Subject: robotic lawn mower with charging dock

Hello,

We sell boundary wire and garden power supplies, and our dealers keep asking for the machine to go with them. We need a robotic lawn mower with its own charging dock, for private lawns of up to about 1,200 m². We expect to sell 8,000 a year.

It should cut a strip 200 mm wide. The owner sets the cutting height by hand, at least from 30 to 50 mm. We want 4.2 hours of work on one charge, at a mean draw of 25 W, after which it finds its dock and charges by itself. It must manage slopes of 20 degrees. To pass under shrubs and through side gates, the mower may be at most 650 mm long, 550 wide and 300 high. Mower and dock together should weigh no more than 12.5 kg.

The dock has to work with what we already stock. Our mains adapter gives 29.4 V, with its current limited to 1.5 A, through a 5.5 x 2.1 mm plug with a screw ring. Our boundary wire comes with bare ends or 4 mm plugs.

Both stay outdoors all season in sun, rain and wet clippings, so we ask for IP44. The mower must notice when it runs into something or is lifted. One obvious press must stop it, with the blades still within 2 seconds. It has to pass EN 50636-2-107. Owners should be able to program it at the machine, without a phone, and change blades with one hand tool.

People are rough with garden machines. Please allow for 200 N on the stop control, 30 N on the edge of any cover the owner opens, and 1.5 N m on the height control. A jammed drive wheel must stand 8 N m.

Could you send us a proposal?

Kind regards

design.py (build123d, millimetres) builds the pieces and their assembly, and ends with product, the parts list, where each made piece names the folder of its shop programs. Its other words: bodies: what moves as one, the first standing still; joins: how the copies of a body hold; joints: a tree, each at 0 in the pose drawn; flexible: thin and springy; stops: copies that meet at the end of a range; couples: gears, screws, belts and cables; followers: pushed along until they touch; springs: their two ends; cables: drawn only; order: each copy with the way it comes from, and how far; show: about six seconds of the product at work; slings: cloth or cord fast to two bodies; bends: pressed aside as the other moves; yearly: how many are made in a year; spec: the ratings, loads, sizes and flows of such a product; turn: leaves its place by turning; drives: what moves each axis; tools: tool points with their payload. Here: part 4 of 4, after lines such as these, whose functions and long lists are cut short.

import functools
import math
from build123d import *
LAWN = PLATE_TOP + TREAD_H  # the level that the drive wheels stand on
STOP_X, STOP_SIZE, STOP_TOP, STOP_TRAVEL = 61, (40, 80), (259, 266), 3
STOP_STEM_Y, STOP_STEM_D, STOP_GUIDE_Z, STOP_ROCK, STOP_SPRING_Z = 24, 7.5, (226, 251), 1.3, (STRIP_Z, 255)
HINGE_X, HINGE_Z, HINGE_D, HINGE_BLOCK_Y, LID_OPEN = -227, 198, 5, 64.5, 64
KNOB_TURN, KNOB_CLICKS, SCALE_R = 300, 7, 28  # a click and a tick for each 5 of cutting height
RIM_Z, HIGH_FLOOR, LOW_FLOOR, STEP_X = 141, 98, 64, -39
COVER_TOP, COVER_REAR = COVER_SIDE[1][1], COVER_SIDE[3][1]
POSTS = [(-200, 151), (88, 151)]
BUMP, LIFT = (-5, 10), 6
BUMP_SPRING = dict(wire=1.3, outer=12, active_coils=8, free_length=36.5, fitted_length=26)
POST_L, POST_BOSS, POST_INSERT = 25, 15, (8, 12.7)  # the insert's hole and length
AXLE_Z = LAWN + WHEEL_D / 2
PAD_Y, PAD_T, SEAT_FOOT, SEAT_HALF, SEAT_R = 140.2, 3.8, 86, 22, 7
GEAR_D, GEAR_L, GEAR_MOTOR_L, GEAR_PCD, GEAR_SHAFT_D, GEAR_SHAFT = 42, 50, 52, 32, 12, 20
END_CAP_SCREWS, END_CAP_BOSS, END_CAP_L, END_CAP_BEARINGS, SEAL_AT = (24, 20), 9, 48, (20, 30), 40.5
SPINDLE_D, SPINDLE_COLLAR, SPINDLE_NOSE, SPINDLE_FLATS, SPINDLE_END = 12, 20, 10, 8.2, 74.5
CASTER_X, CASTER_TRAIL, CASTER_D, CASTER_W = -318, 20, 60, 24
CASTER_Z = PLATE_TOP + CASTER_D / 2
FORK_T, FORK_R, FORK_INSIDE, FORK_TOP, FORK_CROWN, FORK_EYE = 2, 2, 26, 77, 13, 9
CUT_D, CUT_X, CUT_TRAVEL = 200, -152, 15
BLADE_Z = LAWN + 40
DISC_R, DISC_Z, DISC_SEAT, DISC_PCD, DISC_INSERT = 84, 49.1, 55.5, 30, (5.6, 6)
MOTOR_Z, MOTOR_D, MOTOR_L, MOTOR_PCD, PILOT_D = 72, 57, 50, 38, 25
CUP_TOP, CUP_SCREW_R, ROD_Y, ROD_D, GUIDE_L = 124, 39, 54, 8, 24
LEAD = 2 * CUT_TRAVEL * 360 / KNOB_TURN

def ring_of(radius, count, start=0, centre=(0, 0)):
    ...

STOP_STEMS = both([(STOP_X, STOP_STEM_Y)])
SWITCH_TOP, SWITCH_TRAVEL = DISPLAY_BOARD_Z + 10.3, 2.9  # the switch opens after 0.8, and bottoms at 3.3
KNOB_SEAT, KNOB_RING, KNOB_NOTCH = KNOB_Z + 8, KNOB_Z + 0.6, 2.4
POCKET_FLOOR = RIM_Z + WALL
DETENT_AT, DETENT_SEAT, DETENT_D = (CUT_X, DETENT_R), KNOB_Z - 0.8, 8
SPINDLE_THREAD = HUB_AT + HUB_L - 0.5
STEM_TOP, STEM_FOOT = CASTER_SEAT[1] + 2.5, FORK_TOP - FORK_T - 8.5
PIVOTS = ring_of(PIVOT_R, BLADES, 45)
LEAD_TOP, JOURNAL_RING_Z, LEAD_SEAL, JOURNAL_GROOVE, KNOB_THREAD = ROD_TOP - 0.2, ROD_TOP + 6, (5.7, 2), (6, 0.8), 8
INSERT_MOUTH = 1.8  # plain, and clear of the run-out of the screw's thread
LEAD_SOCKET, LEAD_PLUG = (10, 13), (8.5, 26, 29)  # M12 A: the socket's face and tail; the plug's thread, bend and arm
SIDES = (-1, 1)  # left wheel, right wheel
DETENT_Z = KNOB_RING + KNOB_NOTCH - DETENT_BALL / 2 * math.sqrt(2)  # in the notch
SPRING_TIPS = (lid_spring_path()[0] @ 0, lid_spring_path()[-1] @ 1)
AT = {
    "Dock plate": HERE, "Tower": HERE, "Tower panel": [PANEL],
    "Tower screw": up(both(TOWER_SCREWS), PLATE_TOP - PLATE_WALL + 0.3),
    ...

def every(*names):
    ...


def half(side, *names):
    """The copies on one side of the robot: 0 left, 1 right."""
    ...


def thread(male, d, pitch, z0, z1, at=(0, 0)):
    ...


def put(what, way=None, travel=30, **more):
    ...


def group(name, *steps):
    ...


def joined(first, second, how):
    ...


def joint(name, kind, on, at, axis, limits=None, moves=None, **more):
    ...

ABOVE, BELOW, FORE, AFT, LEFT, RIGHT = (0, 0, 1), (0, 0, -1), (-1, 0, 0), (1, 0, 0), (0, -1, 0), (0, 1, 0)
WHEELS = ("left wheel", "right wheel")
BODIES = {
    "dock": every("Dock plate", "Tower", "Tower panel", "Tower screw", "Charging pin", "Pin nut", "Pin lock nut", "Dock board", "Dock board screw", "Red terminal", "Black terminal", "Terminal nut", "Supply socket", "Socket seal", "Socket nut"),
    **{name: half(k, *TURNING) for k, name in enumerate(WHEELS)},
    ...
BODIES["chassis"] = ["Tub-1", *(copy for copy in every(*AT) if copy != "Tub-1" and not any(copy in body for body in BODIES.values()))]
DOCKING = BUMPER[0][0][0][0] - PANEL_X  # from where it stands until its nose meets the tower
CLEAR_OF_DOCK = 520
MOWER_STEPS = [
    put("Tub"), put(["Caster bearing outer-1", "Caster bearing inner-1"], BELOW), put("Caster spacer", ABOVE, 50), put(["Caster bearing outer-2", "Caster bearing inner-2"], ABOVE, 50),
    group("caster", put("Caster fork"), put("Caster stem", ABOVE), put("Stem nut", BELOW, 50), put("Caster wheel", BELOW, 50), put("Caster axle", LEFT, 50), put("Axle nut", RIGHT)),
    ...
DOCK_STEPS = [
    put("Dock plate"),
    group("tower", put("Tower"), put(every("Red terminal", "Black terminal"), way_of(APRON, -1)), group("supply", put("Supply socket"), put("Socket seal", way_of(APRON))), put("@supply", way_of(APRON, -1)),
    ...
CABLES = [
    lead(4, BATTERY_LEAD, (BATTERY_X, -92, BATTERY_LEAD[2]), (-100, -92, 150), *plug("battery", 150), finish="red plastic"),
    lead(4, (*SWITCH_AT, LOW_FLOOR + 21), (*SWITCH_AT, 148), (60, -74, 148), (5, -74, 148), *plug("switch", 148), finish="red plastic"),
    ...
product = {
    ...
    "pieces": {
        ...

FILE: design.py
        "Socket nut": {"bought": "panel nut M8 x 0.75", "material": "brass", "finish": "nickel", "grams": 1, "threads": [thread(False, 8, 0.75, 0, 2)]},
        "Tub": {"folder": "tub", "material": "ASA", "finish": "black plastic"},
        "Cover seal": {"bought": "EPDM foam cord 4 x 4, cut to length", "material": "foam", "finish": "light grey rubber", "grams": 10},  # a straight cord, laid round the groove and butted
        "Inner cover": {"folder": "inner_cover", "material": "ASA", "finish": "black plastic"},
        "Cover screw": {"bought": "TAPPING 4.2x16", "material": "stainless steel 304", "finish": "stainless"},
        "Battery": {"bought": "lithium-ion battery pack 25.2 V 6 Ah, 7S2P 18650 of 3 Ah, with protection board, thermistor and 3-pole socket, 15 A", "material": "lithium cells in shrink sleeve", "finish": "blue plastic", "grams": 750},  # its plug is not drawn
        "Battery pad": {"folder": "battery_pad", "material": "foam", "finish": "dark grey rubber"},
        "Power switch": {"bought": "sealed round rocker switch, hole 20, on-off, 16 A", "material": "PA6", "finish": "black plastic", "grams": 6},
        "Switch seal": {"bought": "flat rubber gasket 20 x 23.5 x 1.5, EPDM", "material": "rubber", "finish": "black rubber", "grams": 0.2},
        "Service socket": {"bought": "sealed USB panel socket, M16, IP67 without its plug", "material": "PA6", "finish": "black plastic", "grams": 8, "threads": [thread(True, 16, 1, 0, 18)]},
        "Service seal": {"bought": "flat rubber gasket 16 x 22 x 1.5, EPDM", "material": "rubber", "finish": "black rubber", "grams": 0.3},
        "Service nut": {"bought": "panel nut M16 x 1", "material": "PA6", "finish": "black plastic", "grams": 1, "threads": [thread(False, 16, 1, 0, 3)]},
        "Contact box": {"folder": "contact_box", "material": "ASA", "finish": "black plastic"},
        "Contact seal": {"bought": "flat rubber gasket 6.6 x 12 x 1.5, EPDM", "material": "rubber", "finish": "black rubber", "grams": 0.14},
        "Contact sleeve": {"bought": "spacer sleeve 4.2 x 7 x 6", "material": "brass", "finish": "nickel", "grams": 1.3},
        "Contact strip": {"folder": "contact_strip", "material": "phosphor bronze", "finish": "nickel", "flexible": True},
        "Contact screw": {"bought": "ISO7045 M4x14", "material": "stainless steel 304", "finish": "stainless"},
        "Contact washer": {"bought": "ISO7089 M4", "material": "stainless steel 304", "finish": "stainless"},
        "Contact nut": {"bought": "ISO10511 M4", "material": "stainless steel 304", "finish": "stainless"},  # the ring terminal under it is not drawn
        "Main board": {"folder": "main_board", "material": "FR4", "finish": "green"},
        "Brake relay": {"bought": "power relay 29 x 12.7 x 15.7, coil 24 V for up to 30 V, 0.4 W, two changeover contacts 8 A, PCB pins", "material": "pbt", "finish": "black plastic", "grams": 12},
        "Blade board": {"folder": "blade_board", "material": "FR4", "finish": "green"},
        "Wire board": {"folder": "wire_board", "material": "FR4", "finish": "green"},
        "Board screw": {"bought": "TAPPING 2.9x9.5", "material": "stainless steel 304", "finish": "stainless"},
        "Hall board": {"folder": "hall_board", "material": "FR4", "finish": "green"},
        "Hall screw": {"bought": "TAPPING 2.9x9.5", "material": "stainless steel 304", "finish": "stainless"},
        "Lead socket": {"bought": "sealed M12 panel socket, A-coded, 8 poles, rear mount, 30 V 2 A", "material": "brass", "finish": "nickel", "grams": 20, "threads": [thread(True, 16, 1.5, 0, LEAD_SOCKET[0]), thread(False, 12, 1, 1, LEAD_SOCKET[0])]},
        "Lead seal": {"bought": "flat rubber gasket 16 x 22 x 1.5, EPDM", "material": "rubber", "finish": "black rubber", "grams": 0.3},
        "Lead nut": {"bought": "panel nut M16 x 1.5", "material": "brass", "finish": "nickel", "grams": 2.8, "threads": [thread(False, 16, 1.5, 0, 3)]},
        "Lead plug": {"bought": "sealed M12 cable plug, A-coded, 8 poles, angled, 30 V 2 A", "material": "PA6 and brass", "finish": "black plastic", "grams": 23, "threads": [thread(True, 12, 1, 0, LEAD_PLUG[0])]},  # its ring turns by itself
        "Vent membrane": {"bought": "self-adhesive acoustic vent 12 mm, waterproof membrane on a PET ring", "material": "PET", "finish": "white plastic", "grams": 0.03},
        "Gear motor": {"bought": "brushless planetary gear motor 42 mm, 24 V, 50 rpm, 4.5 N m, 1.4 A, 80:1, keyed 12 mm shaft, Hall sensors", "material": "steel and zinc", "finish": "steel", "grams": 740, "threads": [thread(False, 4, 0.7, 0, -8, p) for p in ring_of(GEAR_PCD / 2, 4, 45)]},
        "Gear motor shaft": {"bought": "brushless planetary gear motor 42 mm, 24 V, 50 rpm, 4.5 N m, 1.4 A, 80:1, keyed 12 mm shaft, Hall sensors", "material": "steel C45", "finish": "steel", "grams": 24},
        "Gear motor screw": {"bought": "ISO4762 M4x10", "material": "stainless steel 304", "finish": "stainless"},  # with a locking patch
        "End cap": {"folder": "end_cap", "material": "PA6-GF30", "finish": "black plastic"},
        "End cap ring": {"bought": "ORING 44x2", "material": "rubber NBR"},
        "End cap screw": {"bought": "TAPPING 4.2x13", "material": "stainless steel 304", "finish": "stainless"},
        "Wheel bearing outer": {"bought": "deep groove ball bearing 6001-2RS, 12 x 28 x 8", "grams": 15, "material": "bearing steel 100Cr6", "finish": "steel"},
        "Wheel bearing inner": {"bought": "deep groove ball bearing 6001-2RS, 12 x 28 x 8", "grams": 7, "material": "bearing steel 100Cr6", "finish": "steel"},
        "Lip seal": {"bought": "rotary shaft seal 12 x 30 x 7, type AS, nbr", "material": "rubber", "finish": "black rubber", "grams": 6},
        "Spindle": {"folder": "spindle", "material": "stainless steel 303", "finish": "stainless", "threads": [thread(True, 8, 1.25, SPINDLE_THREAD + 2, SPINDLE_END)]},
        "Drive key": {"bought": "parallel key DIN6885 A 4 x 4 x 16, steel C45", "material": "steel C45", "finish": "bright steel", "grams": 1.9},
        "Circlip": {"bought": "shaft circlip DIN 471 12 x 1, groove 11.5 x 1.1", "material": "spring steel", "finish": "blackened steel", "grams": 0.5, "flexible": True},
        "Wheel": {"folder": "wheel", "material": "PA6-GF30", "finish": "#1c1e18 plastic"},
        "Tyre": {"folder": "tyre", "material": "TPE", "finish": "black rubber"},
        "Wheel hub": {"folder": "wheel_hub", "material": "sintered stainless steel", "finish": "stainless"},
        "Wheel washer": {"bought": "large washer ISO 7093 M8, A2", "grams": 6.3, "material": "stainless steel 304", "finish": "stainless"},
        "Wheel nut": {"bought": "ISO7040 M8", "material": "stainless steel 304", "finish": "stainless"},
        "Hub cap": {"folder": "hub_cap", "material": "rubber EPDM", "finish": "#1c1e18 rubber"},
        "Caster bearing outer": {"bought": "deep groove ball bearing 608-2RS, 8 x 22 x 7", "grams": 8, "material": "bearing steel 100Cr6", "finish": "steel"},
        "Caster bearing inner": {"bought": "deep groove ball bearing 608-2RS, 8 x 22 x 7", "grams": 4, "material": "bearing steel 100Cr6", "finish": "steel"},
        "Caster spacer": {"bought": "spacer sleeve 8.2 x 11 x 18", "material": "aluminium", "finish": "aluminium", "grams": 2},
        "Caster stem": {"folder": "caster_stem", "material": "stainless steel 303", "finish": "stainless", "threads": [thread(True, 6, 1, FORK_TOP - 1.5, STEM_FOOT)]},  # from cold-drawn bar
        "Caster fork": {"folder": "caster_fork", "material": "structural steel S355", "finish": "zinc steel"},
        "Stem nut": {"bought": "ISO7040 M6", "material": "stainless steel 304", "finish": "stainless"},
        "Stem clip": {"bought": "DIN6799 6", "material": "stainless steel 304", "finish": "stainless"},
        "Caster wheel": {"folder": "caster_wheel", "material": "PA6", "finish": "dark grey plastic"},
        "Caster axle": {"bought": "shoulder screw 6 x 30, M5, ISO 7379, A2", "grams": 10, "threads": [thread(True, 5, 0.8, -30, -39.5)], "material": "stainless steel 304", "finish": "stainless"},
        "Axle nut": {"bought": "ISO7040 M5", "material": "stainless steel 304", "finish": "stainless"},
        "Guide rod": {"folder": "guide_rod", "material": "stainless steel 304", "finish": "stainless"},
        "Motor cup": {"folder": "motor_cup", "material": "PA6-GF30", "finish": "black plastic"},
        "Carrier cap": {"folder": "carrier_cap", "material": "acetal (POM)", "finish": "white plastic"},
        "Cup screw": {"bought": "TAPPING 2.9x9.5", "material": "stainless steel 304", "finish": "stainless"},
        "Blade motor": {"bought": "brushless motor 57 mm, 24 V, 56 W, 3000 rpm, 0.18 N m, 3 A, Hall sensors", "material": "steel and aluminium", "finish": "steel", "grams": 500, "threads": [thread(False, 4, 0.7, 0, -8, p) for p in ring_of(MOTOR_PCD / 2, 4, 45)]},
        "Blade motor shaft": {"bought": "brushless motor 57 mm, 24 V, 56 W, 3000 rpm, 0.18 N m, 3 A, Hall sensors", "material": "steel C45", "finish": "steel", "grams": 10, "threads": [thread(False, 4, 0.7, 18, 6)]},
        "Motor ring": {"bought": "ORING 47x2", "material": "rubber NBR"},
        "Guard": {"folder": "guard", "material": "PP", "finish": "black plastic"},
        "Guard washer": {"bought": "large washer ISO 7093 M3, A2", "grams": 0.35, "material": "stainless steel 304", "finish": "stainless"},
        "Guard screw": {"bought": "TAPPING 2.9x6.5", "material": "stainless steel 304", "finish": "stainless"},
        "Motor screw": {"bought": "ISO7045 M4x10", "material": "stainless steel 304", "finish": "stainless"},  # with a locking patch
        "Bellows": {"folder": "bellows", "material": "rubber EPDM", "finish": "black rubber"},
        "Clamp ring": {"folder": "clamp_ring", "material": "PP", "finish": "black plastic"},
        "Clamp screw": {"bought": "TAPPING 3.5x13", "material": "stainless steel 304", "finish": "stainless"},
        "Disc hub": {"folder": "disc_hub", "material": "aluminium 6061-T6", "finish": "aluminium", "threads": [thread(False, 4, 0.7, DISC_SEAT, DISC_SEAT + 5, p) for p in ring_of(DISC_PCD / 2, 4)]},
        "Hub washer": {"bought": "large washer ISO 7093 M4, A2", "grams": 0.8, "material": "stainless steel 304", "finish": "stainless"},
        "Hub screw": {"bought": "ISO7045 M4x12", "material": "stainless steel 304", "finish": "stainless"},  # with a locking patch
        "Disc": {"folder": "disc", "material": "PA6-GF30", "finish": "black plastic"},
        "Disc screw": {"bought": "ISO7045 M4x8", "material": "stainless steel 304", "finish": "stainless"},  # with a locking patch
        "Blade": {"folder": "blade", "material": "stainless steel 420", "finish": "stainless"},
        "Blade screw": {"folder": "blade_screw", "material": "stainless steel 304", "finish": "stainless", "threads": [thread(True, 4, 0.7, 2, 10.5)]},  # with a locking patch
        "Blade insert": {"bought": "flanged heat-set insert M4 x 6, knurled, counterbored, for a 5.6 hole", "material": "brass", "finish": "brass", "grams": 0.9, "threads": [thread(False, 4, 0.7, INSERT_MOUTH, DISC_INSERT[1] + 0.8)]},
        "Height screw": {"folder": "height_screw", "material": "aluminium 6061-T6", "finish": "aluminium", "threads": [thread(False, 3, 0.5, KNOB_SEAT, KNOB_SEAT - KNOB_THREAD)]},
        "Cam pin": {"bought": "ISO2338 4x8", "material": "stainless steel 304", "finish": "stainless"},
        "Journal clip": {"bought": "DIN6799 6", "material": "stainless steel 304", "finish": "stainless"},
        "Journal ring": {"bought": "ORING 5.5x1.5", "material": "rubber NBR"},
        "Knob": {"folder": "knob", "material": "PA6-GF30", "finish": "black plastic"},
        "Knob screw": {"bought": "ISO7045 M3x8", "material": "stainless steel 304", "finish": "stainless"},  # with a locking patch
        "Detent body": {"bought": "press-in ball plunger with collar 8 x 9, stroke 1.9, stainless, 18 to 31 N", "grams": 1.5, "material": "stainless steel 304", "finish": "stainless"},
        "Detent ball": {"bought": "press-in ball plunger with collar 8 x 9, stroke 1.9, stainless, 18 to 31 N", "grams": 1.1, "material": "stainless steel 304", "finish": "stainless"},
        "Centring block": {"folder": "centring_block", "material": "acetal (POM)", "finish": "white plastic"},
        "Bump spring": {"folder": "bump_spring", "material": "stainless steel 304", "finish": "stainless"},
        "Pressure plate": {"folder": "pressure_plate", "material": "acetal (POM)", "finish": "white plastic"},
        "Plate screw": {"bought": "TAPPING 2.9x9.5", "material": "stainless steel 304", "finish": "stainless"},
        "Shell": {"folder": "shell", "material": "ASA", "finish": "#c4c1c0 paint"},
        "Shell insert": {"bought": "heat-set insert M6 x 12.7, knurled, for an 8 mm hole", "material": "brass", "finish": "brass", "grams": 2.8, "threads": [thread(False, 6, 1, 0, -POST_INSERT[1])]},
        "Shell post": {"bought": "shoulder screw 8 x 25, M6, ISO 7379, A2", "grams": 17, "threads": [thread(True, 6, 1, -POST_L, -POST_L - 10)], "material": "stainless steel 304", "finish": "stainless"},  # with a locking patch
        "Console": {"folder": "console", "material": "ASA", "finish": "#1d1d1a plastic"},
        "Console screw": {"bought": "TAPPING 3.5x13", "material": "stainless steel 304", "finish": "stainless"},
        "Keypad panel": {"folder": "keypad_panel", "material": "ASA", "finish": "#50524c plastic"},
        "Key mat": {"folder": "key_mat", "material": "silicone", "finish": "white rubber"},
        "Power key": {"folder": "power_key", "material": "silicone", "finish": "#e03a28 rubber"},
        "Display": {"bought": "graphic LCD module 128 x 64, 53 x 39, 3.3 V, I2C, with backlight and four solder pins", "material": "glass", "finish": "#66703e plastic", "grams": 18},
        "LCD gasket": {"folder": "lcd_gasket", "material": "foam", "finish": "dark grey rubber"},
        "Light pipe": {"bought": "light pipe 3 x 8, clear", "material": "PC", "finish": "clear", "grams": 0.07},
        "Display board": {"folder": "display_board", "material": "FR4", "finish": "green"},
        "Display screw": {"bought": "TAPPING 2.9x8", "material": "stainless steel 304", "finish": "stainless"},
        "Stop switch": {"bought": "sealed long-stroke snap-action switch 13.3 x 5.3, pin plunger, stroke 3.3, 0.1 A 30 V, PCB pins", "material": "pbt", "finish": "black plastic", "grams": 0.5},
        "Stop switch plunger": {"bought": "sealed long-stroke snap-action switch 13.3 x 5.3, pin plunger, stroke 3.3, 0.1 A 30 V, PCB pins", "material": "pbt", "finish": "red plastic", "grams": 0.01},
        "Display gasket": {"folder": "display_gasket", "material": "foam", "finish": "dark grey rubber"},
        "Display cover": {"folder": "display_cover", "material": "ASA", "finish": "black plastic"},
        "Display cover screw": {"bought": "TAPPING 3.5x13", "material": "stainless steel 304", "finish": "stainless"},
        "Display grommet": {"bought": "rubber membrane grommet for a 20 mm hole and a 4 mm cable, 2 mm panel", "material": "rubber", "finish": "black rubber", "grams": 2, "flexible": True},  # it comes threaded on its lead
        "Sensor magnet": {"bought": "MAGNET 10x3", "finish": "blackened steel"},
        "Magnet washer": {"bought": "ISO7089 M4", "material": "stainless steel 304", "finish": "stainless"},
        "Magnet screw": {"bought": "TAPPING 3.5x6.5", "material": "stainless steel 304", "finish": "stainless"},
        "Catch magnet": {"bought": "MAGNET 8x3", "finish": "blackened steel"},
        "Rain seal": {"bought": "flat rubber gasket 2.7 x 6 x 1, EPDM, for M3", "material": "rubber", "finish": "black rubber", "grams": 0.03},
        "Rain pin": {"bought": "ISO7045 M3x10", "material": "stainless steel 304", "finish": "stainless"},
        "Rain nut": {"bought": "ISO10511 M3", "material": "stainless steel 304", "finish": "stainless"},
        "Stop button": {"folder": "stop_button", "material": "ASA", "finish": "#ff4a22 plastic"},
        "Stop spring": {"folder": "stop_spring", "material": "stainless steel 304", "finish": "stainless"},
        "Stop washer": {"bought": "large washer ISO 7093 M4, A2", "grams": 0.8, "material": "stainless steel 304", "finish": "stainless"},
        "Stop screw": {"bought": "TAPPING 3.5x13", "material": "stainless steel 304", "finish": "stainless"},
        "Lid": {"folder": "lid", "material": "PC", "finish": "#101010 glossy plastic"},
        "Strike screw": {"bought": "countersunk thread-forming screw 4.2 x 13, ISO 7050", "material": "steel", "finish": "zinc steel", "grams": 1.2, "threads": [thread(True, 4.2, -1.4, -2.3, -13)]},
        "Lid axle": {"folder": "lid_axle", "material": "stainless steel 304", "finish": "stainless"},
        "Hinge block": {"folder": "hinge_block", "material": "acetal (POM)", "finish": "black plastic"},
        "Hinge washer": {"bought": "NYLON M5"},
        "Lid spring": {"folder": "lid_spring", "material": "stainless spring steel 301", "finish": "stainless"},
        "Hinge screw": {"bought": "TAPPING 3.5x13", "material": "stainless steel 304", "finish": "stainless"},
    },
    "bodies": BODIES,
    "joins": [
        *joined("Wheel bearing outer", "End cap", "press"), *joined("Lip seal", "End cap", "press"), *joined("Tyre", "Wheel", "overmould"), *joined("Hub cap", "Wheel", "press"),
        *joined("Wheel hub", "Wheel", "press"), *joined("Cam pin", "Carrier cap", "press"),
        *joined("Caster bearing outer", "Tub", "press"), *joined("Power switch", "Tub", "snap"), *joined("Detent body", "Inner cover", "press"),
        *joined("Shell insert", "Shell", "press"), *joined("Blade insert", "Disc", "press"),  # knurled, and melted in
        *joined("Keypad panel", "Console", "glue"), *joined("Catch magnet", "Console", "glue"), *joined("Battery pad", "Inner cover", "glue"),
        *[[magnet, seat, "glue"] for magnet, seat in zip(every("Sensor magnet"), ["Console-1"] * 2 + ["Display cover-1"] * 2)],
        *joined("Vent membrane", "Inner cover", "glue"), *joined("Light pipe", "Key mat", "press"),
        *joined("Contact screw", "Contact sleeve", "glue"),  # bedded in sealant, which closes the way along the thread
        *joined("Display", "Display board", "solder"), *joined("Stop switch", "Display board", "solder"), *joined("Brake relay", "Main board", "solder"),
    ],
    "joints": [
        # Off its dock the mower stands on slopes up to 33 degrees nose up, and 49 sideways.
        # No joint ties the mower to its dock: it rolls free on three wheels, as far as it likes, and steers by their difference
        joint("travel", "turn-slide", "dock", (0, 0, LAWN), AFT, {"slide": [-DOCKING, 1000], "turn": [-180, 180]}, "chassis", about=list(ABOVE), lifts_off=True, comes_out=True, after={"travel.slide": CLEAR_OF_DOCK + 80}),
        *(joint(name, "hinge", "chassis", (0, side * (PAD_Y + END_CAP_BEARINGS[1]), AXLE_Z), RIGHT) for name, side in zip(WHEELS, SIDES)),
        joint("caster swivel", "hinge", "chassis", (CASTER_X, 0, HIGH_FLOOR), ABOVE, holds_by="load", after={"travel.slide": CLEAR_OF_DOCK}),
        joint("caster roll", "hinge", "caster swivel", (CASTER_X + CASTER_TRAIL, 0, CASTER_Z), RIGHT),
        joint("knob", "hinge", "chassis", (CUT_X, 0, COVER_TOP), BELOW, [-KNOB_TURN / 2, KNOB_TURN / 2], holds_by=["Detent ball-1", "Knob-1"]),
        joint("detent", "slide", "chassis", (*DETENT_AT, DETENT_Z), BELOW, [0, 1.4]),
        joint("height", "slide", "chassis", (CUT_X, ROD_Y, CUP_TOP + GUIDE_L / 2), ABOVE, [-CUT_TRAVEL, CUT_TRAVEL]),
        joint("disc", "hinge", "height", (CUT_X, 0, MOTOR_Z), ABOVE),
        *(joint(f"blade {k + 1}", "hinge", "disc", (CUT_X + x, y, BLADE_Z), ABOVE, holds_by="load") for k, (x, y) in enumerate(PIVOTS)),
        joint("bump", "slide", "chassis", (*POSTS[0], POCKET_FLOOR + 6), AFT, list(BUMP), "blocks"),
        joint("lift", "slide", "blocks", (*POSTS[0], POCKET_FLOOR + 6), ABOVE, [0, LIFT], "shell", holds_by="hand"),  # its weight keeps it down; lifted at one end, it tilts on its four posts
        joint("lid", "hinge", "shell", (HINGE_X, 0, HINGE_Z), RIGHT, [0, LID_OPEN]),  # springs hold it open; shut, the magnet holds 8 N against their 0.3
        joint("stop", "slide", "shell", (STOP_X, STOP_STEM_Y, sum(STOP_GUIDE_Z) / 2), BELOW, [0, STOP_TRAVEL]),
        joint("stop switch", "slide", "shell", (STOP_X, 0, SWITCH_TOP - 1), BELOW, [0, SWITCH_TRAVEL]),
    ],
    "drives": [
        *({"joint": name, "by": half(k, "Gear motor", "Gear motor shaft"), "rated": 4.5, "peak": 8, "speed": 300} for k, name in enumerate(WHEELS)),
        {"joint": "disc", "by": every("Blade motor", "Blade motor shaft"), "rated": 0.18, "peak": 0.36, "speed": 18000},
    ],
    "tools": [{"on": "Disc-1", "at": [CUT_X, 0, BLADE_Z], "payload_kg": 0}],
    "stops": [
        *({"joint": "knob", "at": side * KNOB_TURN / 2, "between": ["Knob-1", "Inner cover-1"]} for side in SIDES),
        *({"joint": "bump", "at": end, "between": ["Centring block-1", "Inner cover-1"]} for end in BUMP),
        {"joint": "lift", "at": 0, "between": ["Shell-1", "Centring block-1"]}, {"joint": "lift", "at": LIFT, "between": ["Shell post-1", "Inner cover-1"]},
        {"joint": "lid", "at": 0, "between": ["Lid-1", "Hinge block-1"]}, {"joint": "lid", "at": LID_OPEN, "between": ["Strike screw-1", "Catch magnet-1"]},
        {"joint": "stop", "at": 0, "between": ["Stop washer-1", "Console-1"]}, {"joint": "stop", "at": STOP_TRAVEL, "between": ["Stop button-1", "Console-1"]},
    ],
    "couples": [{"follows": "height", "drive": "knob", "ratio": LEAD / 360, "starts": 2, "between": ["Cam pin-1", "Height screw-1"]}],
    "followers": [{"joint": "detent", "between": ["Detent ball-1", "Knob-1"], "toward": -1}, {"joint": "stop switch", "between": ["Stop switch plunger-1", "Stop button-1"], "toward": -1}],
    "springs": [
        *({"copy": copy, "from": ["blocks", list(place.position)], "to": ["chassis", list((place * Pos(0, 0, BUMP_SPRING["fitted_length"])).position)]} for copy, place in zip(every("Bump spring"), AT["Bump spring"])),
        *({"copy": copy, "from": ["shell", [*p, STOP_SPRING_Z[0]]], "to": ["stop", [*p, STOP_SPRING_Z[1]]]} for copy, p in zip(every("Stop spring"), STOP_STEMS)),
        *({"copy": copy, "from": ["shell", list((place * Pos(SPRING_TIPS[1])).position)], "to": ["lid", list((place * Pos(SPRING_TIPS[0])).position)]} for copy, place in zip(every("Lid spring"), AT["Lid spring"])),
    ],
    "slings": [["Bellows-1", "chassis", "height"]],  # a rubber bellows, which folds and is never taut
    "bends": [[strip, pin] for strip, pin in zip(every("Contact strip"), every("Charging pin")[::-1])],
    "cables": CABLES,
    "order": [*DOCK_STEPS, group("mower", *MOWER_STEPS), put("@mower", ABOVE, 200)],
    "show": [
        {"move": {"knob": -KNOB_TURN / 2}, "seconds": 1},
        {"move": {"lid": LID_OPEN}, "seconds": 0.8},
        {"move": {"travel.slide": 600, "left wheel": 344, "right wheel": 344, "caster roll": 1146}, "seconds": 1.6},
        {"move": {"travel.turn": 180, "left wheel": 700, "right wheel": -12, "caster swivel": 90, "caster roll": 3000, "disc": 720}, "seconds": 1.5},
        {"move": {"travel.slide": 1000, "left wheel": 471, "right wheel": -241, "caster swivel": 0, "caster roll": 2236, "disc": 4320}, "seconds": 1.5, "steady": True},
        {"move": {"bump": BUMP[1], "stop": STOP_TRAVEL, "disc": 4500}, "seconds": 0.4},
    ],
    "spec": {
        "grams": 11000,
        "size": [None, 488, None], "volts": 25.2, "watts": 25, "ip": 44, "run_hours": 4.2,
        "loads": [{"joint": "knob", "newton_metres": 1.5}, {"joint": "lid", "newtons": 30}, {"joint": "stop", "newtons": 200}, *({"joint": name, "newton_metres": 8} for name in WHEELS)],
    },
}
